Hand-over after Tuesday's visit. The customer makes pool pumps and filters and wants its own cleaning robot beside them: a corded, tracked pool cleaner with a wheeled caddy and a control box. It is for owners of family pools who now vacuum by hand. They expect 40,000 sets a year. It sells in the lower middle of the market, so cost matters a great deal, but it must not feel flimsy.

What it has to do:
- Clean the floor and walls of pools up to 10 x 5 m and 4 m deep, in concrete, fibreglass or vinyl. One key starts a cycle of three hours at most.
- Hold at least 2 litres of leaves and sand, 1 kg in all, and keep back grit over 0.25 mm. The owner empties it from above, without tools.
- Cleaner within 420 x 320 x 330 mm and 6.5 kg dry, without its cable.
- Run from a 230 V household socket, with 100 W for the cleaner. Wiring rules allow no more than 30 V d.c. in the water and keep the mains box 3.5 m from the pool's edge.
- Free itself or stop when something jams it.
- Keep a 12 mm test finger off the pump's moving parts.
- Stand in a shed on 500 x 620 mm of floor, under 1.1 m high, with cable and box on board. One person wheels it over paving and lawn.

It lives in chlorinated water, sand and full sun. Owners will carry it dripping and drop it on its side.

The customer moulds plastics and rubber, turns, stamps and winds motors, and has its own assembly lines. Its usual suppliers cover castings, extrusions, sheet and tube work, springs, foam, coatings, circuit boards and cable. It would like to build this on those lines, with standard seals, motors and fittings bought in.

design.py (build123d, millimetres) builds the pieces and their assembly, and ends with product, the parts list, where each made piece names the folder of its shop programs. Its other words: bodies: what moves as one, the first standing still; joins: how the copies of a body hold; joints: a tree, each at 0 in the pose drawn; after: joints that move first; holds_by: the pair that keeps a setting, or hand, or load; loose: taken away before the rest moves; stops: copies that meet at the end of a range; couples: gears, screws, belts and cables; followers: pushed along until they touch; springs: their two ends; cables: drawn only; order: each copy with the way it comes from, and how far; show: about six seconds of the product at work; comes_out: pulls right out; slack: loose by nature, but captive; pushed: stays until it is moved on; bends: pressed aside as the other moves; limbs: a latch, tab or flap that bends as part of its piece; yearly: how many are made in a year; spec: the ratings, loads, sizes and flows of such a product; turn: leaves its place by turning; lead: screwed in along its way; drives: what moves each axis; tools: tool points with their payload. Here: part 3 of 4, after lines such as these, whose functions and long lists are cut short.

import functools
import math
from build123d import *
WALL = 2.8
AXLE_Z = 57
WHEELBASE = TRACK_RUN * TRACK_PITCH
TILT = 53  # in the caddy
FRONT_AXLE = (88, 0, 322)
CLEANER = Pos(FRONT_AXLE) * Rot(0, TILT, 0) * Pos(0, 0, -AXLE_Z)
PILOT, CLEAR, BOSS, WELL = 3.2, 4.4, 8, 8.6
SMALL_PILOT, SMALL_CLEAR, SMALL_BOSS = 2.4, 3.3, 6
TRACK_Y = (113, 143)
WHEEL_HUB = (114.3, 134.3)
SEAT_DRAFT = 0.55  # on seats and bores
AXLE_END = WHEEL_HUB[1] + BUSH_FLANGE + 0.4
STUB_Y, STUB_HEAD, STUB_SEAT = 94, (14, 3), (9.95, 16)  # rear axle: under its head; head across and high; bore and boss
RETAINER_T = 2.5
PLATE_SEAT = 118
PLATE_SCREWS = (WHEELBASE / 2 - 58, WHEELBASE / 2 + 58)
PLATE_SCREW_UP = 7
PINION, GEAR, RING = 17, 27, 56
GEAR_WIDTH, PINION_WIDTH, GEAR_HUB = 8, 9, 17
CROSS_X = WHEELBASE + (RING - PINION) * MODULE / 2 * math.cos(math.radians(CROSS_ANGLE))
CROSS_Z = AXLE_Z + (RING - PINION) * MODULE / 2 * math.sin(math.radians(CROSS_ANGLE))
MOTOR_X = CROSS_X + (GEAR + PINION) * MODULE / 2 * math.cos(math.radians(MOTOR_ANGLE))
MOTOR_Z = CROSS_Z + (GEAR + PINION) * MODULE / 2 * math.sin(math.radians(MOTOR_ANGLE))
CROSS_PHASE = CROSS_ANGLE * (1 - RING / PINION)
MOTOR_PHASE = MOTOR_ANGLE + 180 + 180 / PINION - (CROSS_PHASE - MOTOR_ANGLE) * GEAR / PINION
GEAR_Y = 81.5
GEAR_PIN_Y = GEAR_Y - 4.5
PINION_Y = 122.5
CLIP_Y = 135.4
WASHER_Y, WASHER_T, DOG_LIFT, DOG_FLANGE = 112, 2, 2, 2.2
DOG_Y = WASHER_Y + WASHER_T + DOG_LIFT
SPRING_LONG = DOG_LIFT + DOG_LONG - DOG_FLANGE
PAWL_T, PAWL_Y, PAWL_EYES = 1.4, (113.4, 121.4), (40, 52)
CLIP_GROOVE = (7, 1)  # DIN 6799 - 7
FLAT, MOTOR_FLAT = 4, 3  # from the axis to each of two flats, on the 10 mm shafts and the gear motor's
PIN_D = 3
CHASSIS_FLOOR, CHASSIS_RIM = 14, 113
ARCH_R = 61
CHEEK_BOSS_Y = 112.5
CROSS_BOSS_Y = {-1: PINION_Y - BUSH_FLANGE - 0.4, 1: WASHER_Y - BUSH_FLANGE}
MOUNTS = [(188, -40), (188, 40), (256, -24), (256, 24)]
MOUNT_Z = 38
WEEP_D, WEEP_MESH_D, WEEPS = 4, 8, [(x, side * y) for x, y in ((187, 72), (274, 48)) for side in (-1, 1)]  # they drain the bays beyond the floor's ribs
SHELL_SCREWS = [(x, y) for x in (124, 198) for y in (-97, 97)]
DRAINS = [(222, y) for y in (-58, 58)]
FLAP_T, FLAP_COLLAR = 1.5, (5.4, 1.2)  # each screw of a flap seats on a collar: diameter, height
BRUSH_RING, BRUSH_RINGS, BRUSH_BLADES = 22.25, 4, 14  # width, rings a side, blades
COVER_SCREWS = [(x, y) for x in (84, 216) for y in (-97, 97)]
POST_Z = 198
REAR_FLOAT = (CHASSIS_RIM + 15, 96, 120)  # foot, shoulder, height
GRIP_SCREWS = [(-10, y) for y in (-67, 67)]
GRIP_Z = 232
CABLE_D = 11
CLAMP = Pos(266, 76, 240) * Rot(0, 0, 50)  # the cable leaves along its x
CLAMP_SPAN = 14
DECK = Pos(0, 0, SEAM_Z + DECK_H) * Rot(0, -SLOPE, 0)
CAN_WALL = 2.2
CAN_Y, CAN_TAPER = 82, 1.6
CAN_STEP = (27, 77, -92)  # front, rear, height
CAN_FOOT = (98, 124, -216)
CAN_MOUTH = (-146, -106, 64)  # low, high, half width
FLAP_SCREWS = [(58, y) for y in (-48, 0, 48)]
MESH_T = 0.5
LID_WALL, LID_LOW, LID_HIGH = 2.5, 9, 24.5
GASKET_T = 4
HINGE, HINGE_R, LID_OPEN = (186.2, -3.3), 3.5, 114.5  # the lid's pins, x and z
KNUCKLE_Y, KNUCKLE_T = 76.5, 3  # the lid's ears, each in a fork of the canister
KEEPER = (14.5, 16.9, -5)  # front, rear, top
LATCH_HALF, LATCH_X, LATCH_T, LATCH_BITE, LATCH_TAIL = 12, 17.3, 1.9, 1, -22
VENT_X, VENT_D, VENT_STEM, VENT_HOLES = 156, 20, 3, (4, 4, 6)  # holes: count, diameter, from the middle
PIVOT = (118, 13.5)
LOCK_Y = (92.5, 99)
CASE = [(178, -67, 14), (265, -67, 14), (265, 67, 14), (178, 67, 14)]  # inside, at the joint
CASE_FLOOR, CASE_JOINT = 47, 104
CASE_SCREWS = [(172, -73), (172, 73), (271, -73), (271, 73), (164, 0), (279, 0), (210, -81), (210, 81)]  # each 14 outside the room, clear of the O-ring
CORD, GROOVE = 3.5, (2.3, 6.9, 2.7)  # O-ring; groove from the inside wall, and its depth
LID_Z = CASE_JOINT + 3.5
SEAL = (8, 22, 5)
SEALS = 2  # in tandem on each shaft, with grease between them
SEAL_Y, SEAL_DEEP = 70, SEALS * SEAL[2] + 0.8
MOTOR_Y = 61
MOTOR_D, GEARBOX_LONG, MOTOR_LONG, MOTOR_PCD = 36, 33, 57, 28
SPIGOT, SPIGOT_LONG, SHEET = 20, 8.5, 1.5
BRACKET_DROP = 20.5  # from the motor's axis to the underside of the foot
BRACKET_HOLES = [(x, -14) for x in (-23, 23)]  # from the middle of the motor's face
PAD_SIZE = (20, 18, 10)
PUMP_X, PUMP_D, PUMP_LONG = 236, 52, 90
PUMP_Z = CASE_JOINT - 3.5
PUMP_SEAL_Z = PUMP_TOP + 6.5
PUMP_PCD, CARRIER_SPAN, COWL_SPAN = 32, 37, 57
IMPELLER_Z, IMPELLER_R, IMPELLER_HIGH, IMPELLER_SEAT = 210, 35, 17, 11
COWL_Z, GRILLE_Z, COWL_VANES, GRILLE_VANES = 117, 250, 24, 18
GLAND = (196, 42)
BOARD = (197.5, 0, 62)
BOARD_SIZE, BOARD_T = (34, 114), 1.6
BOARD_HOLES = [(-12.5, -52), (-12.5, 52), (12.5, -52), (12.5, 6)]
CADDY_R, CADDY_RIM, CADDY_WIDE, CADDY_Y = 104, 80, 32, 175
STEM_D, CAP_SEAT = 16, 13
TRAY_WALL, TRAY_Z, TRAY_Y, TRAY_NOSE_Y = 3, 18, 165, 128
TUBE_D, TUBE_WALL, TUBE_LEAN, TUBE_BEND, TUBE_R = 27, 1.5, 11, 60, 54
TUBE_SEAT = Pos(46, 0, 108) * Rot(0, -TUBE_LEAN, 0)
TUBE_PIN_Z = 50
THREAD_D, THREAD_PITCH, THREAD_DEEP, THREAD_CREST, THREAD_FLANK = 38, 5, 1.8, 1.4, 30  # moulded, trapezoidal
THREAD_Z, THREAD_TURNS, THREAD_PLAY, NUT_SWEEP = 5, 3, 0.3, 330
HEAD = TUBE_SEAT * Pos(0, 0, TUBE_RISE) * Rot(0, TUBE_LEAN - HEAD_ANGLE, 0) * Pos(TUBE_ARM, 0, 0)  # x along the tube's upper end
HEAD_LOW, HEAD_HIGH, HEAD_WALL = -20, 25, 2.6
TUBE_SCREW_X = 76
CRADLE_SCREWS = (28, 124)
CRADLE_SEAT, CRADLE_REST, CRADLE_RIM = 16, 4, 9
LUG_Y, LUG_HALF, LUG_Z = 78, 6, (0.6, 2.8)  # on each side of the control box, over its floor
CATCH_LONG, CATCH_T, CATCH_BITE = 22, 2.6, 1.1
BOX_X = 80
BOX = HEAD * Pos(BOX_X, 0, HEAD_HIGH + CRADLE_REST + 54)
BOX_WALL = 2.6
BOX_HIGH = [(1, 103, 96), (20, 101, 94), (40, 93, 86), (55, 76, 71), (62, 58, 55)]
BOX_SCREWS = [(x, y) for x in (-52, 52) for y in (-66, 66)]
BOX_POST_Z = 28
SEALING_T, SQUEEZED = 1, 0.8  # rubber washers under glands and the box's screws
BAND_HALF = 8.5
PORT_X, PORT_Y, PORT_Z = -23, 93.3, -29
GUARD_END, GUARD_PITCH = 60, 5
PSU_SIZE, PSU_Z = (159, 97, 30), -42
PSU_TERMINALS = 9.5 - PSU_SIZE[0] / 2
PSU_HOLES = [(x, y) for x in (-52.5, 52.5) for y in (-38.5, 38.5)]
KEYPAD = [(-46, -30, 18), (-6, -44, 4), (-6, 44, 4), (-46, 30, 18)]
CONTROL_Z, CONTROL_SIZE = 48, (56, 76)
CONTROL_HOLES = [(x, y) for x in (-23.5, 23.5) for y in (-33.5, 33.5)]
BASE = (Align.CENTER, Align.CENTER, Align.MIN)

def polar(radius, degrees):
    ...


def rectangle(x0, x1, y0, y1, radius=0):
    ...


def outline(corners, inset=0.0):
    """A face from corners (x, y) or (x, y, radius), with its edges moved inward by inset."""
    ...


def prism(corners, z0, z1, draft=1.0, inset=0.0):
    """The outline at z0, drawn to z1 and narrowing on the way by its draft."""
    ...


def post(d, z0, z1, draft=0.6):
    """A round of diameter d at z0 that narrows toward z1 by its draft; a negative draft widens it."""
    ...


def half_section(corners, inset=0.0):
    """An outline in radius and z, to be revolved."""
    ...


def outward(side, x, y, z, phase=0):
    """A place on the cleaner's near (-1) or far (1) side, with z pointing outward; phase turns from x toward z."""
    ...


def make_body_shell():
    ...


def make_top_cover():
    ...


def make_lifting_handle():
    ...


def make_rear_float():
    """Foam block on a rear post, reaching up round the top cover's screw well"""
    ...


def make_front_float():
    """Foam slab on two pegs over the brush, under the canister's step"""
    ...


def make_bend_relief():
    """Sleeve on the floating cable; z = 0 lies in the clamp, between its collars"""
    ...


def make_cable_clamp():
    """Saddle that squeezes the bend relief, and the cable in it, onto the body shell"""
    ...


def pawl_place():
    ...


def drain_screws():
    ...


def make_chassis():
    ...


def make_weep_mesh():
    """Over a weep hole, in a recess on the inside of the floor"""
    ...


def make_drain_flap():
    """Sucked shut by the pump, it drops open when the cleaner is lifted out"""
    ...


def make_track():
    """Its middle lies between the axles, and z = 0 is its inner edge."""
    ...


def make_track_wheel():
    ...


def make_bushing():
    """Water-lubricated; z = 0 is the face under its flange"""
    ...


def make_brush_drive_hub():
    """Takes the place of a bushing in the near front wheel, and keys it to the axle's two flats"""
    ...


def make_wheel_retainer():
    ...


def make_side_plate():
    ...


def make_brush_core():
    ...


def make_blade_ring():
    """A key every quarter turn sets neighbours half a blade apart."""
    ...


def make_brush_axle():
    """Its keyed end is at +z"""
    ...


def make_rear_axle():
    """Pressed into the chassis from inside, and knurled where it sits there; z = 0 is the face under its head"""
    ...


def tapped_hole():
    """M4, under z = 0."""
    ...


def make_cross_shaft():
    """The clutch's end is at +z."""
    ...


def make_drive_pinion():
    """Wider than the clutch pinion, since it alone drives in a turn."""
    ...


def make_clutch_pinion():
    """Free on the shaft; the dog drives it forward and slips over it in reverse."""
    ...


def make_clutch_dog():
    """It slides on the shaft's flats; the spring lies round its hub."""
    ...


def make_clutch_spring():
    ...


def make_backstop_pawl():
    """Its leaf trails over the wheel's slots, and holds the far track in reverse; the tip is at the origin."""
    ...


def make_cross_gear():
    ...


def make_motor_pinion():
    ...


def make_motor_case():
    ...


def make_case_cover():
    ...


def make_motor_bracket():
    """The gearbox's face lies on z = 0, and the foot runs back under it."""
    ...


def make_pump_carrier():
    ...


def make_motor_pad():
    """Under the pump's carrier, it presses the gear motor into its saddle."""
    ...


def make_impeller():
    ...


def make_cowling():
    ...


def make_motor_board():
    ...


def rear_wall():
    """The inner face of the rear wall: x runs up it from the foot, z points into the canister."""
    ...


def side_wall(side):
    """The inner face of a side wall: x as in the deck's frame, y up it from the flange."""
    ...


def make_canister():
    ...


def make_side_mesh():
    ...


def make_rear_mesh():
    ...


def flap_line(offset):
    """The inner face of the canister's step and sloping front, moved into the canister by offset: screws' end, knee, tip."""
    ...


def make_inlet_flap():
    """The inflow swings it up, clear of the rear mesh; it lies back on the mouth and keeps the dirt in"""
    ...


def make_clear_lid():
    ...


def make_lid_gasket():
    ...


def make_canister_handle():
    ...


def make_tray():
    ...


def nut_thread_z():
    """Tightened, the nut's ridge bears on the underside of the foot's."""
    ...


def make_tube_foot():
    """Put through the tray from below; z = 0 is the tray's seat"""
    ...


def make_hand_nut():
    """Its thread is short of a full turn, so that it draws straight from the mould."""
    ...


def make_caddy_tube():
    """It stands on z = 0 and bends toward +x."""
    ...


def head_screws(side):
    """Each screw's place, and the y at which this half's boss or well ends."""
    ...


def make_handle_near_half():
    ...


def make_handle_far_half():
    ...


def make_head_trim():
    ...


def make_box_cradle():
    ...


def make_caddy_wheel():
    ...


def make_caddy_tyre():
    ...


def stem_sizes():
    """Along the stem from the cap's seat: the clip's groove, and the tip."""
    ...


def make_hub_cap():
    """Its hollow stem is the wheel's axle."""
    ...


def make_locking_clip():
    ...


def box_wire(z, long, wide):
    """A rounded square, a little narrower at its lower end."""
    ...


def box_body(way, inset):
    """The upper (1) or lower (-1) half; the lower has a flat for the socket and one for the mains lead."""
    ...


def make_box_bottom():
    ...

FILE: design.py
def make_box_top():
    top = BOX_HIGH[-1][0]
    with BuildPart() as lid:
        add(box_body(1, 0))
        add(box_body(1, BOX_WALL), mode=Mode.SUBTRACT)
        with BuildPart(mode=Mode.PRIVATE) as bosses:
            with Locations(*BOX_SCREWS):
                add(post(BOSS - 0.6, BOX_POST_Z, top, -0.6))
                add(post(PILOT, BOX_POST_Z, BOX_POST_Z + 23.5, SEAT_DRAFT), mode=Mode.SUBTRACT)
            with Locations(*CONTROL_HOLES):
                add(post(SMALL_BOSS - 0.4, CONTROL_Z, top, -0.6))
                add(post(SMALL_PILOT, CONTROL_Z, top - BOX_WALL, SEAT_DRAFT), mode=Mode.SUBTRACT)
            add(box_body(1, BOX_WALL / 2), mode=Mode.INTERSECT)
        add(bosses.part)
        add(prism(KEYPAD, top, top - 0.6, 0, -0.3), mode=Mode.SUBTRACT)
        add(prism(rectangle(-37, -34, -8, 8, 1), top, top - BOX_WALL, 0), mode=Mode.SUBTRACT)  # for the keypad's tail
    return lid.part


def make_box_band():
    """Bumper of 40 Shore A round the joint; its web is the gasket between the halves."""
    z, long, wide = BOX_HIGH[0]
    ring = lambda grow, half: Solid.extrude(Face(box_wire(-half, long + grow, wide + grow)), (0, 0, 2 * half))
    with BuildPart() as band:
        add(ring(2.2, BAND_HALF))
        add(ring(0.1, BAND_HALF), mode=Mode.SUBTRACT)
        add(ring(1, z + 0.25))
        add(ring(-3.6, BAND_HALF), mode=Mode.SUBTRACT)
    return band.part


def make_control_board():
    with BuildPart() as board:
        with BuildSketch():
            RectangleRounded(*CONTROL_SIZE, 3)
            with Locations(*CONTROL_HOLES):
                Circle(1.6, mode=Mode.SUBTRACT)
        extrude(amount=BOARD_T)
    return board.part


# ---------------------------------------------------------------- bought parts


def pan_screw(d, long, head, high, point):
    with BuildPart() as screw:
        tip = [(0, -long), (0.1 * d, -long), (d / 2, 0.8 * d - long)] if point else [(0, -long), (0.38 * d, -long), (d / 2, 0.12 * d - long)]
        revolve(half_section([*tip, (d / 2, 0), (head / 2, 0), (head / 2, high, 0.45 * high), (0, high)]), Axis.Z)
        with BuildSketch(Plane.XY.offset(high)):  # cross recess
            Rectangle(d, 0.25 * d)
            Rectangle(0.25 * d, d)
        extrude(amount=-0.6 * high, mode=Mode.SUBTRACT)
    return screw.part


def make_screw():
    return pan_screw(3.9, 13, 7.4, 3.24, True)


def make_long_screw():
    return pan_screw(3.9, 38, 7.4, 3.24, True)


def make_small_screw():
    return pan_screw(2.9, 9.5, 5.5, 2.41, True)


def make_pawl_screw():
    return pan_screw(2.9, 16, 5.5, 2.41, True)


def make_m3_screw():
    return pan_screw(3, 6, 5.6, 2.4, False)


def make_m4_screw():
    return pan_screw(4, 10, 8, 3.1, False)


def make_pinion_washer():
    with BuildPart() as washer:
        Cylinder(6, 1, align=BASE)
        Hole(2.15)
    return washer.part


def sealing_washer(bore, d):
    with BuildPart() as washer:
        Cylinder(d / 2, SEALING_T, align=BASE)
        Hole(bore / 2)
    return washer.part


def make_m3_sealing_washer():
    return sealing_washer(3, 6)


def make_m4_sealing_washer():
    return sealing_washer(3.9, 8)


def make_m16_sealing_washer():
    return sealing_washer(16, 20)


def make_m20_sealing_washer():
    return sealing_washer(20, 25)


def make_clutch_washer():
    with BuildPart() as washer:
        Cylinder(10, WASHER_T, align=BASE)
        Hole(5.25)
    return washer.part


def spring_pin(d, long):
    with BuildPart() as pin:
        Cylinder(d / 2, long)
        chamfer(pin.edges().filter_by(GeomType.CIRCLE), 0.1 * d)
        Hole(0.3 * d)
        Box(d, 0.12 * d, long, align=(Align.MIN, Align.CENTER, Align.CENTER), mode=Mode.SUBTRACT)
    return pin.part


def make_gear_pin():
    return spring_pin(PIN_D, 16)


def make_brush_pin():
    return spring_pin(PIN_D, 40)


def make_tube_pin():
    return spring_pin(5, 32)


def make_lid_pin():
    return spring_pin(PIN_D, 12)


def make_air_valve():
    """An umbrella on the lid's crown at z = 0: trapped air lifts it, and the pump's suction shuts it."""
    r, stem, bulb = VENT_D / 2, VENT_STEM / 2, VENT_STEM / 2 + 0.6
    with BuildPart() as valve:
        revolve(half_section([(0, 2.4), (4, 2.4, 12), (r, 0.5), (r, 0), (r - 1, 0), (3, 1.4), (3, 0), (stem, 0), (stem, -LID_WALL), (bulb, -LID_WALL), (bulb, -LID_WALL - 1), (0.8, -LID_WALL - 5), (0, -LID_WALL - 5)]), Axis.Z)
    return valve.part


def make_pivot_pin():
    with BuildPart() as pin:
        revolve(half_section([(0, -35), (1.6, -35), (2, -34), (2, 0), (3.2, 0), (3.2, 2.2, 1.8), (0, 2.2)]), Axis.Z)
    return pin.part


def make_e_clip():
    with BuildPart() as clip:
        with BuildSketch():
            Circle(7)
            Circle(CLIP_GROOVE[0] / 2, mode=Mode.SUBTRACT)
            Polygon((0, -2.9), (2.5, -2.9), (8, -4.2), (8, 4.2), (2.5, 2.9), (0, 2.9), align=None, mode=Mode.SUBTRACT)
        extrude(amount=0.9)
    return clip.part


def make_shaft_seal():
    """Its open side, packed with grease round a stainless garter spring, faces the water at +z."""
    r, h, w = SEAL[0] / 2, (SEAL[1] - SEAL[0]) / 2, SEAL[2]
    ring = [(0.93, 0), (1, 0.1), (1, 0.9), (0.93, 1), (0.76, 1), (0.72, 0.95), (0.72, 0.28)]
    lip = [(0.3, 0.28), (0.25, 0.42), (0.3, 0.56), (0.3, 0.76), (0.36, 0.8), (0.36, 0.88), (0.3, 0.95), (0.23, 0.95), (0, 0.72), (0.205, 0.28), (0.22, 0)]
    with BuildPart() as seal:
        revolve(half_section([(r + a * h, b * w) for a, b in ring] + [(r + a * w, b * w) for a, b in lip]), Axis.Z)
    return seal.part


def make_case_o_ring():
    """As it lies in its groove, before the cover squeezes it."""
    path = outline(CASE, -(GROOVE[0] + GROOVE[1]) / 2).outer_wire()
    with BuildPart() as ring:
        with BuildSketch(Plane(path @ 0, z_dir=path % 0)):
            Circle(CORD / 2)
        sweep(path=path)
    return ring.part


def make_traction_motor():
    """The gearbox's face lies on z = 0."""
    end, r = -GEARBOX_LONG - MOTOR_LONG, MOTOR_D / 2
    with BuildPart() as motor:
        revolve(half_section([(4.1, SPIGOT_LONG), (SPIGOT / 2 - 0.6, SPIGOT_LONG), (SPIGOT / 2, SPIGOT_LONG - 0.6), (SPIGOT / 2, 0), (r, 0, 0.5), (r, -GEARBOX_LONG), (r - 0.4, -GEARBOX_LONG), (r - 0.4, -GEARBOX_LONG - 0.6), (r - 0.1, -GEARBOX_LONG - 0.6), (r - 0.1, end, 1.2), (5.7, end), (5.7, end - 2), (0, end - 2), (0, -7), (4.1, -7)]), Axis.Z)
        with PolarLocations(MOTOR_PCD / 2, 4, 45):
            Cylinder(1.5, 14, mode=Mode.SUBTRACT)
        with Locations((12, 0, end - 2.5), (-12, 0, end - 2.5)):  # terminals
            Box(0.5, 3.2, 7)
    return motor.part


def make_traction_motor_shaft():
    tip = GEAR_Y + GEAR_WIDTH - MOTOR_Y
    with BuildPart() as shaft:
        revolve(half_section([(0, -7), (4, -7), (4, tip - 0.5), (3.5, tip), (0, tip)]), Axis.Z)
        with Locations(*[(s * (MOTOR_FLAT + 1), 0, tip - GEAR_WIDTH) for s in (-1, 1)]):
            Box(2, 8, GEAR_WIDTH, align=BASE, mode=Mode.SUBTRACT)
        with Locations((0, 0, tip)):
            add(tapped_hole(), mode=Mode.SUBTRACT)
    return shaft.part


def make_pump_motor():
    """Its rear face lies on z = 0; both bearings are its own."""
    r = PUMP_D / 2
    with BuildPart() as motor:
        revolve(half_section([(0, -1.5), (8, -1.5), (8, 0), (r, 0, 1), (r, 12), (r - 0.4, 12.5), (r, 13), (r, PUMP_LONG - 9), (r - 0.4, PUMP_LONG - 8.5), (r, PUMP_LONG - 8), (r, PUMP_LONG, 1), (11, PUMP_LONG), (11, PUMP_LONG + 3), (4.05, PUMP_LONG + 3), (4.05, 6), (0, 6)]), Axis.Z)
        with Locations((0, -PUMP_PCD / 2), (0, PUMP_PCD / 2)):
            Cylinder(2, 10, align=BASE, mode=Mode.SUBTRACT)
        with Locations((-19, -7, -2), (-19, 7, -2)):  # terminals
            Box(0.8, 4.8, 6)
    return motor.part


def make_pump_motor_shaft():
    step = IMPELLER_Z - PUMP_Z
    tip = step + IMPELLER_SEAT
    with BuildPart() as shaft:
        revolve(half_section([(0, 6), (4, 6), (4, step - 0.4), (3.6, step), (3, step), (3, tip - 0.3), (2.7, tip), (1.5, tip), (1.5, tip - 6), (0, tip - 6)]), Axis.Z)
        with Locations((2.5, 0, step)):
            Box(2, 8, IMPELLER_SEAT, align=(Align.MIN, Align.CENTER, Align.MIN), mode=Mode.SUBTRACT)
    return shaft.part


def locknut(thread, spanner):
    with BuildPart() as nut:
        with BuildSketch():
            RegularPolygon(spanner / 2, 6, major_radius=False)
            Circle(thread / 2, mode=Mode.SUBTRACT)
        extrude(amount=5)
    return nut.part


def make_cable_gland():
    """Body, seal and dome nut, tightened; the face that seals lies on z = 0."""
    with BuildPart() as body:
        revolve(half_section([(0, -9.5), (9.3, -9.5), (10, -8.8), (10, 0), (12.5, 0), (12.5, 1), (12, 1), (12, 27, 5), (0, 27)]), Axis.Z)
        with BuildSketch(Plane.XY.offset(1), Plane.XY.offset(7.5)):
            RegularPolygon(12.5, 6, major_radius=False)
        extrude(amount=5.5)
        Hole(CABLE_D / 2 + 0.1)
    return body.part


def make_m20_locknut():
    return locknut(20, 26)


def make_mains_gland():
    with BuildPart() as body:
        revolve(half_section([(4.6, -8), (8, -8), (8, 0), (7.6, 0), (7.6, 5.5), (10.6, 5.5), (10.6, 19), (10, 20.2), (7.6, 25), (5.6, GUARD_END), (3.6, GUARD_END), (3.6, 17), (4.6, 17)]), Axis.Z)
        with BuildSketch():
            RegularPolygon(9.5, 6, major_radius=False)
            Circle(4.6, mode=Mode.SUBTRACT)
        extrude(amount=3.5)
        with BuildSketch(*[Plane.XY.offset(z) for z in range(26, GUARD_END - 4, GUARD_PITCH)]):
            Circle(9)
            Circle(4.4, mode=Mode.SUBTRACT)
        extrude(amount=2, mode=Mode.SUBTRACT)
    return body.part


def make_m16_locknut():
    return locknut(16, 22)


def make_output_socket():
    with BuildPart() as socket:
        revolve(half_section([(0, -16), (8, -16), (8, -10), (10, -10), (10, 0), (15, 0), (15, 3.5, 1), (12, 3.5), (12, 7), (13.5, 7), (13.5, 17, 1.5), (9, 17), (9, 8), (6.5, 8), (6.5, 15), (0, 15)]), Axis.Z)
        with Locations((0, 0, 15)):
            with PolarLocations(3.6, 3, 90):
                Hole(1.1, 8)
        with Locations((0, -8.5, 8)):  # key
            Box(2.5, 2, 8, align=BASE)
    return socket.part


def make_cable_plug():
    with BuildPart() as plug:
        revolve(half_section([(0, 0), (7, 0), (10.5, 18), (10.5, 42), (16, 42), (16, 60, 2), (13.7, 60), (13.7, 48), (8.8, 48), (8.8, 58), (6.7, 58), (6.7, 48), (0, 48)]), Axis.Z)
        with Locations((0, 0, 48)):
            with PolarLocations(3.6, 3, 90):
                Cylinder(1, 8, align=BASE)
    return plug.part


def make_mains_plug():
    """CEE 7/7: pins of 4.8 on 19."""
    with BuildPart() as plug:
        revolve(half_section([(0, 0), (5, 0), (6.5, 20), (18.3, 36, 6), (18.3, 55, 1), (0, 55)]), Axis.Z)
        with Locations((-9.5, 0, 55), (9.5, 0, 55)):
            Cylinder(2.4, 19, align=BASE)
    return plug.part


def make_power_supply():
    long, wide, high = PSU_SIZE
    with BuildPart() as supply:
        with Locations((8.5, 0)):
            Box(long - 17, wide, high, align=BASE)
        Box(long, wide, 5, align=BASE)
        with Locations((PSU_TERMINALS, 0)):  # terminals: minus twice, plus twice, earth, neutral, live
            Box(15, 68, 17, align=BASE)
            with GridLocations(1, 9.5, 1, 8):
                Box(15, 1.5, 25, align=BASE)
            with GridLocations(1, 9.5, 1, 7):
                Cylinder(3.3, 19.5, align=BASE)
        with Locations((8.5, 0, high)):
            with GridLocations(12, 12, 11, 7):
                Cylinder(3.5, 2, mode=Mode.SUBTRACT)
        with Locations(*PSU_HOLES):
            Cylinder(1.5, 4.6, align=BASE, mode=Mode.SUBTRACT)
    return supply.part


def make_keypad():
    with BuildPart() as keypad:
        extrude(outline(KEYPAD), amount=0.9)
        with Locations((-26, 0, 0.9)):  # the start and stop key
            add(post(15, 0, 0.7, 60))
    return keypad.part


# ---------------------------------------------------------------- assembly

SIDES = (-1, 1)
FLIP = Rot(180, 0, 0)
WHEELS = [(side, x) for x in (0, WHEELBASE) for side in SIDES]  # near and far front, near and far rear
GEAR_MOTOR = CLEANER * outward(1, MOTOR_X, MOTOR_Y, MOTOR_Z, 180)
MOTOR_SHAFT = CLEANER * outward(1, MOTOR_X, MOTOR_Y, MOTOR_Z, MOTOR_PHASE)
PUMP = CLEANER * Pos(PUMP_X, 0, 0)
BRUSH = CLEANER * outward(-1, 0, 0, AXLE_Z)
CANISTER = CLEANER * DECK
CRADLE = HEAD * Pos(BOX_X, 0, HEAD_HIGH)
CONTROL = BOX * Pos(0, 0, CONTROL_Z) * FLIP
MOTOR_BOARD = CLEANER * Pos(BOARD)
CABLE_PLUG = Pos(318, 186, 560) * FLIP
MAINS_PLUG = Pos(300, 208, 640) * FLIP


def cross(side, y):
    return CLEANER * outward(side, CROSS_X, y, CROSS_Z, CROSS_PHASE)


def axle(side, x, y=0):
    return CLEANER * outward(side, x, y, AXLE_Z)


def caddy_axle(side, y=0, phase=0):
    return outward(side, 0, CADDY_Y + y, CADDY_R, phase)


if __name__ == "__main__":
    screw, long_screw, small_screw, m3_screw, m4_screw = make_screw(), make_long_screw(), make_small_screw(), make_m3_screw(), make_m4_screw()
    track, wheel, bushing, retainer, side_plate = make_track(), make_track_wheel(), make_bushing(), make_wheel_retainer(), make_side_plate()
    blade_ring, drain_flap, float_block, side_mesh = make_blade_ring(), make_drain_flap(), make_rear_float(), make_side_mesh()
    rear_axle, lid_pin, weep_mesh = make_rear_axle(), make_lid_pin(), make_weep_mesh()
    seal, e_clip, pivot_pin, m20_locknut = make_shaft_seal(), make_e_clip(), make_pivot_pin(), make_m20_locknut()
    caddy_wheel, tyre, hub_cap, clip = make_caddy_wheel(), make_caddy_tyre(), make_hub_cap(), make_locking_clip()
    m3_seal, m4_seal, m20_seal = make_m3_sealing_washer(), make_m4_sealing_washer(), make_m20_sealing_washer()
    assembly = Compound(children=[
        Pos(0, 0, 0) * make_tray(),  # Tray-1
        *[caddy_axle(s) * caddy_wheel for s in SIDES],  # Caddy wheel
        *[caddy_axle(s) * tyre for s in SIDES],  # Caddy tyre
        *[caddy_axle(s, CAP_SEAT + 0.2) * hub_cap for s in SIDES],  # Hub cap
        *[caddy_axle(s, CAP_SEAT + stem_sizes()[0] - 2.9, 90) * clip for s in SIDES],  # Locking clip
        TUBE_SEAT * make_tube_foot(),  # Tube foot-1
        TUBE_SEAT * make_hand_nut(),  # Hand nut-1
        TUBE_SEAT * Pos(0, 0, -TRAY_WALL) * make_caddy_tube(),  # Caddy tube-1
        TUBE_SEAT * outward(1, 0, 0, TUBE_PIN_Z) * make_tube_pin(),  # Tube pin-1
        HEAD * make_handle_near_half(),  # Handle near half-1
        HEAD * make_handle_far_half(),  # Handle far half-1
        *[HEAD * outward(1, x, end + 2.5, z) * screw for (x, z), end in head_screws(1)[:2]],  # Handle screw
        HEAD * outward(1, TUBE_SCREW_X, TUBE_D / 2 + 2.5, 0) * long_screw,  # Tube screw-1
        HEAD * make_head_trim(),  # Head trim-1
        CRADLE * make_box_cradle(),  # Box cradle-1
        *[HEAD * Pos(x, 0, CRADLE_SEAT) * long_screw for x in CRADLE_SCREWS],  # Cradle screw
        BOX * make_box_bottom(),  # Box bottom-1
        BOX * make_box_band(),  # Box band-1
        BOX * make_box_top(),  # Box top-1
        *[BOX * Pos(x, y, BOX_POST_Z - 2.5) * FLIP * m4_seal for x, y in BOX_SCREWS],  # Box screw seal
        *[BOX * Pos(x, y, BOX_POST_Z - 2.5 - SQUEEZED) * FLIP * screw for x, y in BOX_SCREWS],  # Box screw
        BOX * Pos(0, 0, PSU_Z) * make_power_supply(),  # Power supply-1
        *[BOX * Pos(x, y, PSU_Z - 2.2) * FLIP * m3_seal for x, y in PSU_HOLES],  # Supply screw seal
        *[BOX * Pos(x, y, PSU_Z - 2.2 - SQUEEZED) * FLIP * m3_screw for x, y in PSU_HOLES],  # Supply screw
        CONTROL * make_control_board(),  # Control board-1
        *[CONTROL * Pos(x, y, BOARD_T) * small_screw for x, y in CONTROL_HOLES],  # Control board screw
        BOX * Pos(0, 0, BOX_HIGH[-1][0] - 0.6) * make_keypad(),  # Keypad-1
        BOX * outward(-1, PORT_X, PORT_Y, PORT_Z) * m20_seal,  # Socket seal-1
        BOX * outward(-1, PORT_X, PORT_Y + SQUEEZED, PORT_Z) * make_output_socket(),  # Output socket-1
        BOX * outward(-1, PORT_X, PORT_Y - BOX_WALL - 5, PORT_Z) * m20_locknut,  # Socket nut-1
        BOX * outward(1, PORT_X, PORT_Y, PORT_Z) * make_m16_sealing_washer(),  # Mains gland seal-1
        BOX * outward(1, PORT_X, PORT_Y + SQUEEZED, PORT_Z) * make_mains_gland(),  # Mains gland-1
        BOX * outward(1, PORT_X, PORT_Y - BOX_WALL - 5, PORT_Z) * make_m16_locknut(),  # Mains gland nut-1
        MAINS_PLUG * make_mains_plug(),  # Mains plug-1
        CABLE_PLUG * make_cable_plug(),  # Cable plug-1
        CLEANER * make_chassis(),  # Chassis-1
        *[CLEANER * Pos(x, y, CHASSIS_FLOOR + WALL - MESH_T) * weep_mesh for x, y in WEEPS],  # Weep mesh
        *[axle(s, WHEELBASE, STUB_Y) * rear_axle for s in SIDES],  # Rear axle
        *[CLEANER * Pos(x, y, CHASSIS_FLOOR - FLAP_T) * drain_flap for x, y in DRAINS],  # Drain flap
        *[CLEANER * Pos(x, y, CHASSIS_FLOOR - FLAP_COLLAR[1]) * FLIP * screw for x, y in drain_screws()],  # Drain flap screw
        CLEANER * pawl_place() * Pos(0, 0, PAWL_Y[0]) * make_backstop_pawl(),  # Backstop pawl-1
        CLEANER * pawl_place() * Pos(PAWL_EYES[0], 0, PAWL_Y[1]) * make_pawl_screw(),  # Pawl screw-1

        BRUSH * make_brush_axle(),  # Brush axle-1
        BRUSH * make_brush_core(),  # Brush core-1
        *[axle(s, 0, 3 + (k + 0.5) * BRUSH_RING) * Rot(0, 0, 90 * (k + (s > 0))) * blade_ring for s in SIDES for k in range(BRUSH_RINGS)],  # Blade ring
        BRUSH * Rot(0, 90, 0) * make_brush_pin(),  # Brush pin-1
        *[axle(s, 0, CHEEK_BOSS_Y) * bushing for s in SIDES],  # Brush bushing
        *[cross(s, CROSS_BOSS_Y[s]) * bushing for s in SIDES],  # Cross shaft bushing
        cross(1, 0) * make_cross_shaft(),  # Cross shaft-1
        cross(1, GEAR_Y + GEAR_WIDTH) * FLIP * make_cross_gear(),  # Cross gear-1
        cross(1, GEAR_PIN_Y) * Rot(0, 90, 0) * make_gear_pin(),  # Gear pin-1
        cross(-1, PINION_Y) * make_drive_pinion(),  # Drive pinion-1
        cross(1, WASHER_Y) * make_clutch_washer(),  # Clutch washer-1
        cross(1, WASHER_Y + WASHER_T) * make_clutch_spring(),  # Clutch spring-1
        cross(1, CLIP_Y) * FLIP * make_clutch_pinion(),  # Clutch pinion-1
        cross(1, DOG_Y) * make_clutch_dog(),  # Clutch dog-1
        *[cross(s, CLIP_Y + 0.05) * e_clip for s in SIDES],  # E-clip
        *[axle(s, x) * wheel for s, x in WHEELS],  # Track wheel
        axle(-1, 0, WHEEL_HUB[1]) * make_brush_drive_hub(),  # Brush drive hub-1
        *[axle(s, x, WHEEL_HUB[1]) * bushing for s, x in WHEELS[1:]],  # Wheel bushing
        *[axle(s, x, AXLE_END) * retainer for s, x in WHEELS],  # Wheel retainer
        *[axle(s, 0, AXLE_END + RETAINER_T) * m4_screw for s in SIDES],  # Front axle screw, thread lock
        *[axle(s, WHEELBASE, AXLE_END + RETAINER_T) * m4_screw for s in SIDES],  # Rear axle screw, thread lock
        *[axle(s, WHEELBASE / 2, TRACK_Y[0]) * track for s in SIDES],  # Track
        *[axle(s, WHEELBASE / 2) * Rot(0, 0, 90 - 90 * s) * side_plate for s in SIDES],  # Side plate
        *[CLEANER * outward(s, x, PLATE_SEAT + 2.4, AXLE_Z + PLATE_SCREW_UP) * small_screw for s in SIDES for x in PLATE_SCREWS],  # Side plate screw
        CLEANER * make_motor_case(),  # Motor case-1
        GEAR_MOTOR * make_motor_bracket(),  # Motor bracket-1
        GEAR_MOTOR * make_traction_motor(),  # Traction motor-1
        MOTOR_SHAFT * make_traction_motor_shaft(),  # Traction motor shaft-1
        *[GEAR_MOTOR * Pos(*polar(MOTOR_PCD / 2, a), SHEET) * m3_screw for a in (45, 135, 225, 315)],  # Gearbox screw, thread lock
        *[CLEANER * Pos(MOTOR_X + x, MOTOR_Y + y, MOTOR_Z - BRACKET_DROP + SHEET) * small_screw for x, y in BRACKET_HOLES],  # Bracket screw
        *[place * Pos(0, 0, z + k * SEAL[2]) * seal for place, z in ((GEAR_MOTOR, SEAL_Y - MOTOR_Y), (PUMP, PUMP_SEAL_Z)) for k in range(SEALS)],  # Shaft seal
        MOTOR_SHAFT * Pos(0, 0, GEAR_Y - MOTOR_Y) * make_motor_pinion(),  # Motor pinion-1
        MOTOR_SHAFT * Pos(0, 0, GEAR_Y + GEAR_WIDTH - MOTOR_Y) * make_pinion_washer(),  # Pinion washer-1
        MOTOR_SHAFT * Pos(0, 0, GEAR_Y + GEAR_WIDTH + 1 - MOTOR_Y) * m4_screw,  # Pinion screw, thread lock-1
        MOTOR_BOARD * make_motor_board(),  # Motor board-1
        *[MOTOR_BOARD * Pos(x, y, BOARD_T) * small_screw for x, y in BOARD_HOLES],  # Motor board screw
        CLEANER * Pos(0, 0, CASE_JOINT - GROOVE[2] + CORD / 2) * make_case_o_ring(),  # Case O-ring-1
        CLEANER * make_case_cover(),  # Case cover-1
        *[CLEANER * Pos(x, y, LID_Z) * screw for x, y in CASE_SCREWS],  # Case screw
        PUMP * Pos(0, 0, PUMP_Z - SHEET) * make_pump_carrier(),  # Pump carrier-1
        PUMP * Pos(0, 0, PUMP_Z) * make_pump_motor(),  # Pump motor-1
        PUMP * Pos(0, 0, PUMP_Z) * make_pump_motor_shaft(),  # Pump motor shaft-1
        *[PUMP * Pos(0, s * PUMP_PCD / 2, PUMP_Z - SHEET) * FLIP * m4_screw for s in SIDES],  # Pump motor screw, thread lock
        *[PUMP * Pos(0, s * CARRIER_SPAN, PUMP_Z - SHEET) * FLIP * screw for s in SIDES],  # Carrier screw
        CLEANER * Pos(*GLAND, LID_Z) * m20_seal,  # Cable gland seal-1
        CLEANER * Pos(*GLAND, LID_Z + SQUEEZED) * make_cable_gland(),  # Cable gland-1
        CLEANER * Pos(*GLAND, CASE_JOINT - 5) * m20_locknut,  # Cable gland nut-1
        PUMP * Pos(0, 0, IMPELLER_Z) * make_impeller(),  # Impeller-1
        PUMP * Pos(0, 0, IMPELLER_Z + IMPELLER_SEAT + 2) * m3_screw,  # Impeller screw, thread lock-1
        PUMP * make_cowling(),  # Cowling-1
        *[PUMP * Pos(0, s * COWL_SPAN, COWL_Z + WALL) * screw for s in SIDES],  # Cowling screw
        PUMP * Pos(0, 0, PUMP_Z - SHEET - PAD_SIZE[2]) * make_motor_pad(),  # Motor pad-1
        *[CLEANER * Pos(x, y, MOUNT_Z - WALL) * FLIP * screw for x, y in MOUNTS],  # Motor block screw
        CLEANER * make_body_shell(),  # Body shell-1
        *[CLEANER * Pos(x, y, CHASSIS_RIM - WALL) * FLIP * screw for x, y in SHELL_SCREWS],  # Shell screw
        *[CLEANER * Pos(x, y, REAR_FLOAT[0]) * Rot(0, 0, 180 * (y < 0)) * float_block for x, y in COVER_SCREWS[2:]],  # Rear float
        CLEANER * Pos(0, 0, AXLE_Z + ARCH_R + WALL) * make_front_float(),  # Front float-1
        CLEANER * make_top_cover(),  # Top cover-1
        *[CLEANER * Pos(x, y, POST_Z + WALL) * screw for x, y in COVER_SCREWS],  # Cover screw
        CLEANER * make_lifting_handle(),  # Lifting handle-1
        *[CLEANER * Pos(x, y, GRIP_Z - WALL) * FLIP * screw for x, y in GRIP_SCREWS],  # Lifting handle screw
        CLEANER * CLAMP * Rot(0, 90, 0) * make_bend_relief(),  # Bend relief-1
        CLEANER * CLAMP * FLIP * make_cable_clamp(),  # Cable clamp-1
        *[CLEANER * CLAMP * Pos(0, s * CLAMP_SPAN, 3) * screw for s in SIDES],  # Clamp screw
        CANISTER * make_canister(),  # Canister-1
        *[CANISTER * side_wall(s) * side_mesh for s in SIDES],  # Side filter mesh
        CANISTER * rear_wall() * make_rear_mesh(),  # Rear filter mesh-1
        CANISTER * make_inlet_flap(),  # Inlet flap-1
        *[CANISTER * Pos(x, y, CAN_STEP[2] + CAN_WALL + FLAP_COLLAR[1]) * screw for x, y in FLAP_SCREWS],  # Inlet flap screw
        CANISTER * make_clear_lid(),  # Clear lid-1
        CANISTER * Pos(0, 0, LID_LOW - LID_WALL - GASKET_T) * make_lid_gasket(),  # Lid gasket-1
        CANISTER * Pos(VENT_X, 0, LID_HIGH) * make_air_valve(),  # Air valve-1
        *[CANISTER * outward(s, HINGE[0], KNUCKLE_Y, HINGE[1]) * lid_pin for s in SIDES],  # Lid pin
        CANISTER * make_canister_handle(),  # Canister handle-1
        *[CANISTER * outward(s, PIVOT[0], LOCK_Y[1] + 0.2, PIVOT[1]) * pivot_pin for s in SIDES],  # Pivot pin
    ])


def at(place, x=0, y=0, z=0):
    return [round(v, 3) for v in (place * Pos(x, y, z)).position]


def way(place, x, y, z):
    return [round(v, 6) for v in ((place * Pos(x, y, z)).position - place.position).normalized()]


def copies(name, count, first=1):
    return [f"{name}-{k}" for k in range(first, first + count)]


def made(name, material, finish, folder=None, **more):
    return {name: {"folder": folder or name.lower().replace(" ", "_"), "material": material, "finish": finish, **more}}


def bought(names, what, material="stainless steel 316", finish="stainless steel", **more):
    return {name: {"bought": what, "material": material, "finish": finish, **more} for name in names}


def thread(male, d, pitch, start, end):
    return {"male": male, "d": d, "pitch": pitch, "from": list(start), "to": list(end)}


def put(names, direction, travel):
    return {"put": [names] if isinstance(names, str) else names, "from": list(direction), "travel": travel}


def opposite(direction):
    return [-v for v in direction]


def points(body, place, *rows):
    return [[body, at(place, *p[:3]), way(place, *p[3:])] for p in rows]


def wire(body, d, finish, *rows):
    return {"d": d, "finish": finish, "through": [points(body, place, row)[0] for place, *row in rows]}


def plug(board, middle, pin):
    return board, middle[0] + pin, middle[1], BOARD_T + 6, 0, 0, -1


def service_loop(end, z):
    """Spare lead over the motor board, so that it is plugged in with the case's cover 100 above its seat."""
    return [(CLEANER, BOARD[0] + x, end + y, z, *heading) for x, y, heading in ((9, 12, (0, -1, 0)), (-1, 0, (-1, 0, 0)), (-11, 12, (0, 1, 0)))]


def coil():
    """Thirteen turns on the hook, which lie on the cleaner's lid: x and z at the top, x and y at the near side, x and z at the bottom, x and y at the far side."""
    turns = [(265, 768, 236, 160, 268, 446, 228, 150), (276, 768, 247, 150, 281, 431, 243, 162), (287, 768, 258, 165, 294, 417, 258, 152), (298, 768, 270, 152, 306, 404, 272, 165), (309, 768, 281, 164, 318, 391, 286, 153), (320, 768, 316, 150, 332, 378, 300, 166),
             (314, 779, 329, 164, 352, 372, 315, 154), (303, 779, 343, 152, 378, 382, 331, 166), (292, 779, 355, 166, 366, 398, 347, 154), (281, 779, 305, 176, 342, 394, 362, 166), (266, 790, 292, 186, 344, 362, 340, 180), (298, 790, 322, 182, 330, 420, 322, 182), (316, 792, 344, 180, 356, 416, 300, 180)]
    row = []
    for (xt, zt, xn, yn, xb, zb, xf, yf), after in zip(turns, [*turns[1:], turns[-1]]):
        zm = (zt + zb) / 2
        corner = lambda x0, x1, y, z: ((x0 + x1) / 2, 0.72 * y, zm + 0.72 * (z - zm))
        row += [(xt, 0, zt), corner(xt, xn, -yn, zt), (xn, -yn, zm), corner(xn, xb, -yn, zb), (xb, 0, zb), corner(xb, xf, yf, zb), (xf, yf, zm), corner(xf, after[0], yf, zt)]
    row = [(250, 150, 610), (258, 110, 722), *row, (327, 0, 780)][::-1]
    return [["caddy", list(p), [b - a for a, b in zip(before, after)]] for before, p, after in zip(row, row[1:], row[2:])]


UP, REAR, FAR, NEAR = way(CLEANER, 0, 0, 1), way(CLEANER, 1, 0, 0), [0, 1, 0], [0, -1, 0]
DOWN, LIFT, OFF_HEAD, ALONG_TUBE = opposite(UP), way(CANISTER, 0, 0, 1), way(HEAD, 0, 0, 1), way(TUBE_SEAT, 0, 0, 1)
OUT = {-1: NEAR, 1: FAR}
SWING_Z = 145
SWING = [FRONT_AXLE[0] + ((FRONT_AXLE[2] - SWING_Z) * polar(1, TILT)[0] + SWING_Z - AXLE_Z) / polar(1, TILT)[1], 0, SWING_Z]
CARRY, CAN_LIFT, LATCH_PRESSED = 1000, 230, 4.6
HOOKS = {"near hook": (-LOCK_Y[1], -LOCK_Y[0]), "far hook": LOCK_Y}
CATCHES = {"near catch": -1, "far catch": 1}
FLAP_KNEE = flap_line(FLAP_T)[1]
REDUCTION = GEAR / PINION * RING / PINION
BLUE, BLACK, DARK = "#17458c plastic", "black plastic", "#2b2d30 plastic"
TRACTION_MOTOR = "planetary gear motor 36 mm, 24 V, 200 rpm, 0.9 N m, 27:1, long pilot and shaft, suppressed by chokes and capacitors"
PUMP_MOTOR = "brushed DC motor 52 mm, 30 V, 60 W, 2800 rpm, 0.2 N m, ball bearings"
CLEANER_GRAMS, CADDY_GRAMS = 5500, 3700

product = {
    "name": "Corded tracked robotic pool cleaner with caddy and control box",
    "yearly": 40000,
    "pieces": {
        **made("Chassis", "ABS", BLACK), **made("Body shell", "ASA", BLUE), **made("Top cover", "ASA", BLUE), **made("Lifting handle", "ASA", BLUE),
        **made("Rear float", "foam", "white foam"), **made("Front float", "foam", "white foam"), **made("Cable clamp", "PP-GF30", BLACK), **made("Bend relief", "TPE", "#b9bcc0 rubber"), **made("Drain flap", "rubber EPDM", "black rubber"), **made("Weep mesh", "fabric", "white fabric"),
        **made("Track", "TPU", "black rubber"), **made("Track wheel", "acetal (POM)", BLACK), **made("Wheel retainer", "acetal (POM)", BLACK), **made("Side plate", "ASA", "#b4b6b6 plastic"),
        **made("Wheel bushing", "acetal (POM)", BLACK, "bushing"), **made("Brush bushing", "acetal (POM)", BLACK, "bushing"), **made("Cross shaft bushing", "acetal (POM)", BLACK, "bushing"),
        **made("Brush drive hub", "acetal (POM)", BLACK), **made("Brush core", "PVC", "grey plastic"), **made("Blade ring", "TPE", "#d5d8db plastic"),
        **made("Brush axle", "stainless steel 316", "stainless steel"), **made("Cross shaft", "stainless steel 316", "stainless steel"), **made("Rear axle", "stainless steel 316", "stainless steel"),
        **made("Motor pinion", "acetal (POM)", "white plastic"), **made("Cross gear", "acetal (POM)", "white plastic"), **made("Drive pinion", "acetal (POM)", "white plastic"),
        **made("Clutch pinion", "acetal (POM)", "white plastic"), **made("Clutch dog", "acetal (POM)", "white plastic"), **made("Clutch spring", "stainless steel 304", "stainless steel"), **made("Backstop pawl", "acetal (POM)", BLACK, flexible=True),
        **made("Motor case", "PP-GF30", DARK), **made("Case cover", "PP-GF30", DARK), **made("Motor bracket", "galvanised steel DX51D", "zinc steel"), **made("Pump carrier", "galvanised steel DX51D", "zinc steel"),
        **made("Impeller", "PP-GF30", BLACK), **made("Cowling", "ABS", BLACK), **made("Motor pad", "rubber EPDM", "black rubber"), **made("Motor board", "FR4", "green"),
        **made("Canister", "ABS", DARK), **made("Side filter mesh", "fabric", "white fabric"), **made("Rear filter mesh", "fabric", "white fabric"), **made("Inlet flap", "silicone", "grey rubber"),
        **made("Clear lid", "PC", "clear"), **made("Lid gasket", "foam", "grey foam"), **made("Canister handle", "ASA", "#14284b plastic"),
        **made("Tray", "PP", DARK), **made("Caddy wheel", "PP", DARK), **made("Caddy tyre", "foam", "#8a8ea0 plastic"), **made("Hub cap", "acetal (POM)", DARK), **made("Locking clip", "acetal (POM)", BLACK),
        **made("Tube foot", "PA6-GF30", BLACK, threads=[thread(True, THREAD_D, THREAD_PITCH, (0, 0, THREAD_Z + THREAD_TURNS * THREAD_PITCH), (0, 0, THREAD_Z))]),
        **made("Hand nut", "PA6-GF30", BLACK, threads=[thread(False, THREAD_D, THREAD_PITCH, (0, 0, nut_thread_z()), (0, 0, nut_thread_z() + THREAD_PITCH))]),
        **made("Caddy tube", "mild steel S235", "#6e7072 paint"), **made("Handle near half", "PP", DARK), **made("Handle far half", "PP", DARK), **made("Head trim", "PP", "#3db4d8 plastic"), **made("Box cradle", "PP", BLACK),
        **made("Box bottom", "PC-ABS V0", "#e6e4df plastic"), **made("Box top", "PC-ABS V0", "#e6e4df plastic"), **made("Box band", "rubber EPDM", "#2b2d30 rubber"), **made("Control board", "FR4", "green"),
        **bought(["Handle screw", "Box screw", "Case screw", "Carrier screw", "Cowling screw", "Motor block screw", "Shell screw", "Cover screw", "Lifting handle screw", "Clamp screw", "Drain flap screw", "Inlet flap screw"], "TAPPING 3.9x13"),
        **bought(["Tube screw", "Cradle screw"], "TAPPING 3.9x38"), **bought(["Pawl screw"], "TAPPING 2.9x16"), **bought(["Clutch washer"], "ISO7089 M10"),
        **bought(["Control board screw", "Side plate screw", "Bracket screw", "Motor board screw"], "TAPPING 2.9x9.5"),
        **bought(["Supply screw", "Gearbox screw, thread lock", "Impeller screw, thread lock"], "ISO7045 M3x6"),
        **bought(["Front axle screw, thread lock", "Rear axle screw, thread lock", "Pinion screw, thread lock", "Pump motor screw, thread lock"], "ISO7045 M4x10"),
        **bought(["Pinion washer"], "large washer ISO 7093 M4, A4", grams=0.8), **bought(["E-clip"], "DIN6799 7"),
        **bought(["Gear pin"], "slotted spring pin ISO 8752 3 x 16, stainless", grams=0.6), **bought(["Brush pin"], "slotted spring pin ISO 8752 3 x 40, stainless", grams=1.4),
        **bought(["Tube pin"], "slotted spring pin ISO 8752 5 x 32, stainless", grams=3), **bought(["Pivot pin"], "grooved pin 4 x 35, round head, stainless, ISO 8746", grams=3.9),
        **bought(["Lid pin"], "slotted spring pin ISO 8752 3 x 12, stainless", grams=0.4), **bought(["Air valve"], "umbrella valve 20 mm, no preload, silicone", "silicone", "black rubber", grams=0.5),
        **bought(["Shaft seal"], "rotary shaft seal 8 x 22 x 5 for water to 2 bar, NBR, stainless spring, greased", "rubber NBR", "black rubber", grams=3.6),
        **bought(["Supply screw seal"], "sealing washer 3 x 6 x 1, EPDM", "rubber EPDM", "black rubber", grams=0.03), **bought(["Box screw seal"], "sealing washer 4 x 8 x 1, EPDM", "rubber EPDM", "black rubber", grams=0.05),
        **bought(["Cable gland seal", "Socket seal"], "sealing washer 20 x 25 x 1, EPDM", "rubber EPDM", "black rubber", grams=0.2), **bought(["Mains gland seal"], "sealing washer 16 x 20 x 1, EPDM", "rubber EPDM", "black rubber", grams=0.17),
        **bought(["Case O-ring"], "O-ring 139 x 3.5, NBR 60", "rubber NBR", "black rubber", grams=5),
        **bought(["Traction motor"], TRACTION_MOTOR, "steel and zinc", "steel", grams=367, threads=[thread(False, 3, 0.5, (*polar(MOTOR_PCD / 2, a), 0), (*polar(MOTOR_PCD / 2, a), -7)) for a in (45, 135, 225, 315)]),
        **bought(["Traction motor shaft"], TRACTION_MOTOR, grams=12, threads=[thread(False, 4, 0.7, (0, 0, GEAR_Y + GEAR_WIDTH - MOTOR_Y), (0, 0, GEAR_Y + GEAR_WIDTH - MOTOR_Y - 10))]),
        **bought(["Pump motor"], PUMP_MOTOR, "steel and zinc", "steel", grams=800, threads=[thread(False, 4, 0.7, (0, s * PUMP_PCD / 2, 0), (0, s * PUMP_PCD / 2, 10)) for s in SIDES]),
        **bought(["Pump motor shaft"], PUMP_MOTOR, grams=42, threads=[thread(False, 3, 0.5, (0, 0, IMPELLER_Z + IMPELLER_SEAT - PUMP_Z), (0, 0, IMPELLER_Z + IMPELLER_SEAT - PUMP_Z - 6))]),
        **bought(["Cable gland"], "cable gland M20 x 1.5, cable 7 to 13 mm, nylon, IP68", "pa6", "light grey", grams=13, threads=[thread(True, 20, 1.5, (0, 0, 0), (0, 0, -9.5))]),
        **bought(["Mains gland"], "cable gland M16 x 1.5 with spiral bend guard, cable 5 to 9 mm, nylon, IP68", "pa6", BLACK, grams=11, threads=[thread(True, 16, 1.5, (0, 0, 0), (0, 0, -8))]),
        **bought(["Cable gland nut", "Socket nut"], "locknut M20 x 1.5, nylon", "pa6", "light grey", grams=2, threads=[thread(False, 20, 1.5, (0, 0, 0), (0, 0, 5))]),
        **bought(["Mains gland nut"], "locknut M16 x 1.5, nylon", "pa6", BLACK, grams=1.5, threads=[thread(False, 16, 1.5, (0, 0, 0), (0, 0, 5))]),
        **bought(["Output socket"], "sealed circular panel socket, 3 poles, keyed, 10 A, IP67", "pa6", BLACK, grams=16, threads=[thread(True, 20, 1.5, (0, 0, 0), (0, 0, -10))]),
        **bought(["Cable plug"], "sealed circular cable plug, 3 poles, keyed, 10 A, IP67", "pa6", "light grey", grams=24),
        **bought(["Mains plug"], "straight moulded mains plug CEE 7/7 on 2 m of H05RN-F 3 x 1 mm2", "PVC", BLACK, grams=45),
        **bought(["Power supply"], "enclosed power supply 230 V to 30 V, 150 W, 5 A, 6.5 A for 3 s, fused, 159 x 97 x 30", "aluminium", "aluminium", grams=480, threads=[thread(False, 3, 0.5, (x, y, 0), (x, y, 4.6)) for x, y in PSU_HOLES]),
        **bought(["Keypad"], "self-adhesive membrane keypad, start and stop key, two lamps", "PET", "#1d2429 plastic", grams=4),
    },
    "bodies": {
        "caddy": ["Tray-1"],
        "near caddy wheel": ["Caddy wheel-1", "Caddy tyre-1"],
        "far caddy wheel": ["Caddy wheel-2", "Caddy tyre-2"],
        "hand nut": ["Hand nut-1"],
        "control box": ["Box bottom-1", "Box band-1", "Box top-1", *copies("Box screw seal", 4), *copies("Box screw", 4), "Power supply-1", *copies("Supply screw seal", 4), *copies("Supply screw", 4), "Control board-1", *copies("Control board screw", 4), "Keypad-1", "Socket seal-1", "Mains gland seal-1", "Output socket-1", "Socket nut-1", "Mains gland-1", "Mains gland nut-1"],
        "cleaner": ["Chassis-1", *copies("Weep mesh", 4), *copies("Rear axle", 2), *copies("Drain flap", 2), *copies("Drain flap screw", 4), "Backstop pawl-1", "Pawl screw-1", *copies("Brush bushing", 2), *copies("Cross shaft bushing", 2), *copies("Wheel retainer", 2, 3), *copies("Rear axle screw, thread lock", 2), *copies("Track", 2), *copies("Side plate", 2), *copies("Side plate screw", 4),
                    "Motor case-1", "Motor bracket-1", "Traction motor-1", *copies("Gearbox screw, thread lock", 4), *copies("Bracket screw", 2), *copies("Shaft seal", 2 * SEALS), "Motor board-1", *copies("Motor board screw", 4), "Case O-ring-1", "Case cover-1", *copies("Case screw", len(CASE_SCREWS)),
                    "Pump carrier-1", "Pump motor-1", *copies("Pump motor screw, thread lock", 2), *copies("Carrier screw", 2), "Cable gland-1", "Cable gland nut-1", "Cowling-1", *copies("Cowling screw", 2), "Motor pad-1", "Cable gland seal-1", *copies("Motor block screw", 4),
                    "Body shell-1", *copies("Shell screw", 4), *copies("Rear float", 2), "Front float-1", "Top cover-1", *copies("Cover screw", 4), "Lifting handle-1", *copies("Lifting handle screw", 2), "Bend relief-1", "Cable clamp-1", *copies("Clamp screw", 2)],
        "motor shaft": ["Traction motor shaft-1", "Motor pinion-1", "Pinion washer-1", "Pinion screw, thread lock-1"],
        "cross shaft": ["Cross shaft-1", "Cross gear-1", "Gear pin-1", "Drive pinion-1", "Clutch washer-1", "Clutch spring-1", *copies("E-clip", 2)],
        "clutch dog": ["Clutch dog-1"],
        "clutch pinion": ["Clutch pinion-1"],
        "near rear wheel": ["Track wheel-3", "Wheel bushing-2"],
        "far rear wheel": ["Track wheel-4", "Wheel bushing-3"],
        "brush": ["Brush axle-1", "Brush core-1", *copies("Blade ring", 8), "Brush pin-1", "Track wheel-1", "Brush drive hub-1", *copies("Wheel retainer", 2), *copies("Front axle screw, thread lock", 2)],
        "far front wheel": ["Track wheel-2", "Wheel bushing-1"],
        "impeller": ["Pump motor shaft-1", "Impeller-1", "Impeller screw, thread lock-1"],
        "canister": ["Canister-1", *copies("Side filter mesh", 2), "Rear filter mesh-1", "Inlet flap-1", *copies("Inlet flap screw", 3), *copies("Lid pin", 2)],
        "lid": ["Clear lid-1", "Lid gasket-1", "Air valve-1"],
        "canister handle": ["Canister handle-1", *copies("Pivot pin", 2)],
        "cable plug": ["Cable plug-1"],
        "mains plug": ["Mains plug-1"],
    },
    "joins": [
        *[[f"Caddy tyre-{k}", f"Caddy wheel-{k}", "overmould"] for k in (1, 2)],
        *[[f"Locking clip-{k}", f"Hub cap-{k}", "snap"] for k in (1, 2)],
        ["Tube pin-1", "Caddy tube-1", "press"], ["Keypad-1", "Box top-1", "glue"],
        *[[name, "Chassis-1", "press"] for name in ("Front float-1", *copies("Rear axle", 2), *copies("Brush bushing", 2), *copies("Cross shaft bushing", 2))],
        *[[name, "Brush core-1", "press"] for name in copies("Blade ring", 8)],
        ["Brush pin-1", "Brush axle-1", "press"], ["Gear pin-1", "Cross shaft-1", "press"], ["Brush drive hub-1", "Track wheel-1", "press"],
        *[[f"Wheel bushing-{k}", f"Track wheel-{k + 1}", "press"] for k in (1, 2, 3)],
        *[[name, "Cross shaft-1", "snap"] for name in copies("E-clip", 2)],
        *[[name, "Motor case-1", "press"] for name in copies("Shaft seal", SEALS)], *[[name, "Case cover-1", "press"] for name in copies("Shaft seal", SEALS, SEALS + 1)], ["Motor pad-1", "Pump carrier-1", "glue"],
        *[[name, "Body shell-1", "press"] for name in copies("Rear float", 2)],
        *[[name, "Canister-1", "glue"] for name in (*copies("Side filter mesh", 2), "Rear filter mesh-1")],
        *[[name, "Chassis-1", "glue"] for name in copies("Weep mesh", 4)],
        ["Lid gasket-1", "Clear lid-1", "glue"], ["Air valve-1", "Clear lid-1", "snap"], *[[name, "Canister-1", "press"] for name in copies("Lid pin", 2)],
        *[[name, "Canister handle-1", "press"] for name in copies("Pivot pin", 2)],
    ],
    "joints": [
        *[{"name": name, "type": "hinge", "on": "caddy", "moves": name, "at": at(caddy_axle(s)), "axis": FAR} for name, s in (("near caddy wheel", -1), ("far caddy wheel", 1))],
        # Both plugs hang freely on their cables
        *[{"name": name, "type": "ball", "on": "caddy", "moves": name, "at": at(place), "axis": [0, 0, 1], "range": [-10, 10], "slack": True} for name, place in (("cable plug", CABLE_PLUG), ("mains plug", MAINS_PLUG))],
        {"name": "hand nut", "type": "screw", "on": "caddy", "moves": "hand nut", "at": at(TUBE_SEAT), "axis": ALONG_TUBE, "pitch": THREAD_PITCH, "range": [0, 360 * THREAD_TURNS], "comes_out": True, "holds_by": ["Hand nut-1", "Tray-1"]},
        {"name": "box off", "type": "slide", "on": "caddy", "moves": "control box", "at": at(BOX), "axis": OFF_HEAD, "range": [0, 40], "comes_out": True, "holds_by": ["Box bottom-1", "Box cradle-1"]},
        {"name": "launch", "type": "turn-slide", "on": "caddy", "moves": "cleaner", "at": SWING, "axis": [1, 0, 0], "about": FAR, "range": {"slide": [0, CARRY], "turn": [-TILT, 90 - TILT]}, "after": {"launch.turn": 90 - TILT, "launch.slide": CARRY}, "loose": True},
        {"name": "traction", "type": "hinge", "on": "cleaner", "moves": "motor shaft", "at": at(MOTOR_SHAFT), "axis": NEAR},
        {"name": "cross shaft", "type": "hinge", "on": "cleaner", "moves": "cross shaft", "at": at(cross(1, 0)), "axis": NEAR},
        {"name": "clutch dog", "type": "slide", "on": "cross shaft", "moves": "clutch dog", "at": at(cross(1, DOG_Y)), "axis": NEAR, "range": [0, DOG_LIFT]},
        {"name": "clutch pinion", "type": "hinge", "on": "cleaner", "moves": "clutch pinion", "at": at(cross(1, CLIP_Y - PINION_WIDTH)), "axis": NEAR},
        *[{"name": name, "type": "hinge", "on": "cleaner", "moves": name, "at": at(axle(s, x, WHEEL_HUB[0])), "axis": NEAR} for name, (s, x) in zip(("brush", "far front wheel", "near rear wheel", "far rear wheel"), WHEELS)],
        {"name": "impeller", "type": "hinge", "on": "cleaner", "moves": "impeller", "at": at(PUMP, z=IMPELLER_Z), "axis": DOWN},
        # The folded handle's hooks lock the canister in; with the handle raised, a hand holds it
        {"name": "canister", "type": "slide", "on": "cleaner", "moves": "canister", "at": at(CANISTER, PIVOT[0]), "axis": LIFT, "range": [0, CAN_LIFT], "comes_out": True, "holds_by": "hand", "after": {"canister handle": 90}},
        {"name": "lid", "type": "hinge", "on": "canister", "moves": "lid", "at": at(CANISTER, HINGE[0], 0, HINGE[1]), "axis": FAR, "range": [0, LID_OPEN], "holds_by": ["Clear lid-1", "Canister-1"], "after": {"canister handle": 90, "canister": CAN_LIFT, "lid latch": LATCH_PRESSED}},
        {"name": "canister handle", "type": "hinge", "on": "lid", "moves": "canister handle", "at": at(CANISTER, PIVOT[0], 0, PIVOT[1]), "axis": FAR, "range": [0, 90], "holds_by": ["Canister handle-1", "Top cover-1"]},
    ],
    "stops": [{"joint": "canister handle", "at": angle, "between": ["Canister handle-1", "Clear lid-1"]} for angle in (0, 90)]
    + [{"joint": "lid", "at": angle, "between": [name, "Canister-1"]} for angle, name in ((0, "Lid gasket-1"), (LID_OPEN, "Clear lid-1"))]
    + [{"joint": "clutch dog", "at": lift, "between": ["Clutch dog-1", other]} for lift, other in ((0, "Clutch pinion-1"), (DOG_LIFT, "Clutch washer-1"))],
    "springs": [{"copy": "Clutch spring-1", "from": ["cross shaft", at(cross(1, WASHER_Y + WASHER_T))], "to": ["clutch dog", at(cross(1, WASHER_Y + WASHER_T + SPRING_LONG))]}],
    "bends": [["Backstop pawl-1", "Track wheel-4"]],
    "limbs": [{"name": name, "of": "Canister handle-1", "box": [[PIVOT[0] - 24, y0, -11], [PIVOT[0] + 11, y1, LID_LOW - 1]], "at": at(CANISTER, PIVOT[0] - 18.1, (y0 + y1) / 2, LID_LOW - 1), "axis": FAR, "range": [0, 2.3]} for name, (y0, y1) in HOOKS.items()]
    + [{"name": name, "of": "Box cradle-1", "box": [[-LUG_HALF - 0.5, y0, -1], [CATCH_LONG - 0.5, y1, CRADLE_RIM + 1]], "at": at(CRADLE, CATCH_LONG, s * (LUG_Y + 0.3 + CATCH_T / 2), CRADLE_RIM / 2), "axis": way(CRADLE, 0, 0, -s), "range": [0, 4.5]} for name, s in CATCHES.items() for y0, y1 in [sorted((s * (LUG_Y - 3), s * (LUG_Y + 5)))]]
    + [{"name": "lid latch", "of": "Clear lid-1", "box": [[KEEPER[0], -LATCH_HALF - 1, LATCH_TAIL - 1], [LATCH_X + LATCH_T + 0.6, LATCH_HALF + 1, LID_LOW - LID_WALL - 0.2]], "at": at(CANISTER, LATCH_X + LATCH_T, 0, LID_LOW - LID_WALL - 0.2), "axis": NEAR, "range": [0, LATCH_PRESSED]},
       {"name": "inlet flap", "of": "Inlet flap-1", "box": [[CAN_STEP[1], -CAN_Y, CAN_MOUTH[0] - 6], [CAN_FOOT[0], CAN_Y, FLAP_KNEE[1] - 3]], "at": at(CANISTER, FLAP_KNEE[0] + 0.5, 0, FLAP_KNEE[1] - 3), "axis": NEAR, "range": [0, 80]}],
    # The dog drives its pinion forward only. In reverse it lifts over the saw teeth, the pawl holds the far track, and the cleaner pivots on that track
    "followers": [{"joint": "clutch pinion", "between": ["Clutch pinion-1", "Clutch dog-1"], "pushed": True}]
    + [{"joint": name, "between": [name, "Top cover-1"], "toward": -1} for name in HOOKS]
    + [{"joint": name, "between": [name, "Box bottom-1"], "toward": -1} for name in CATCHES],
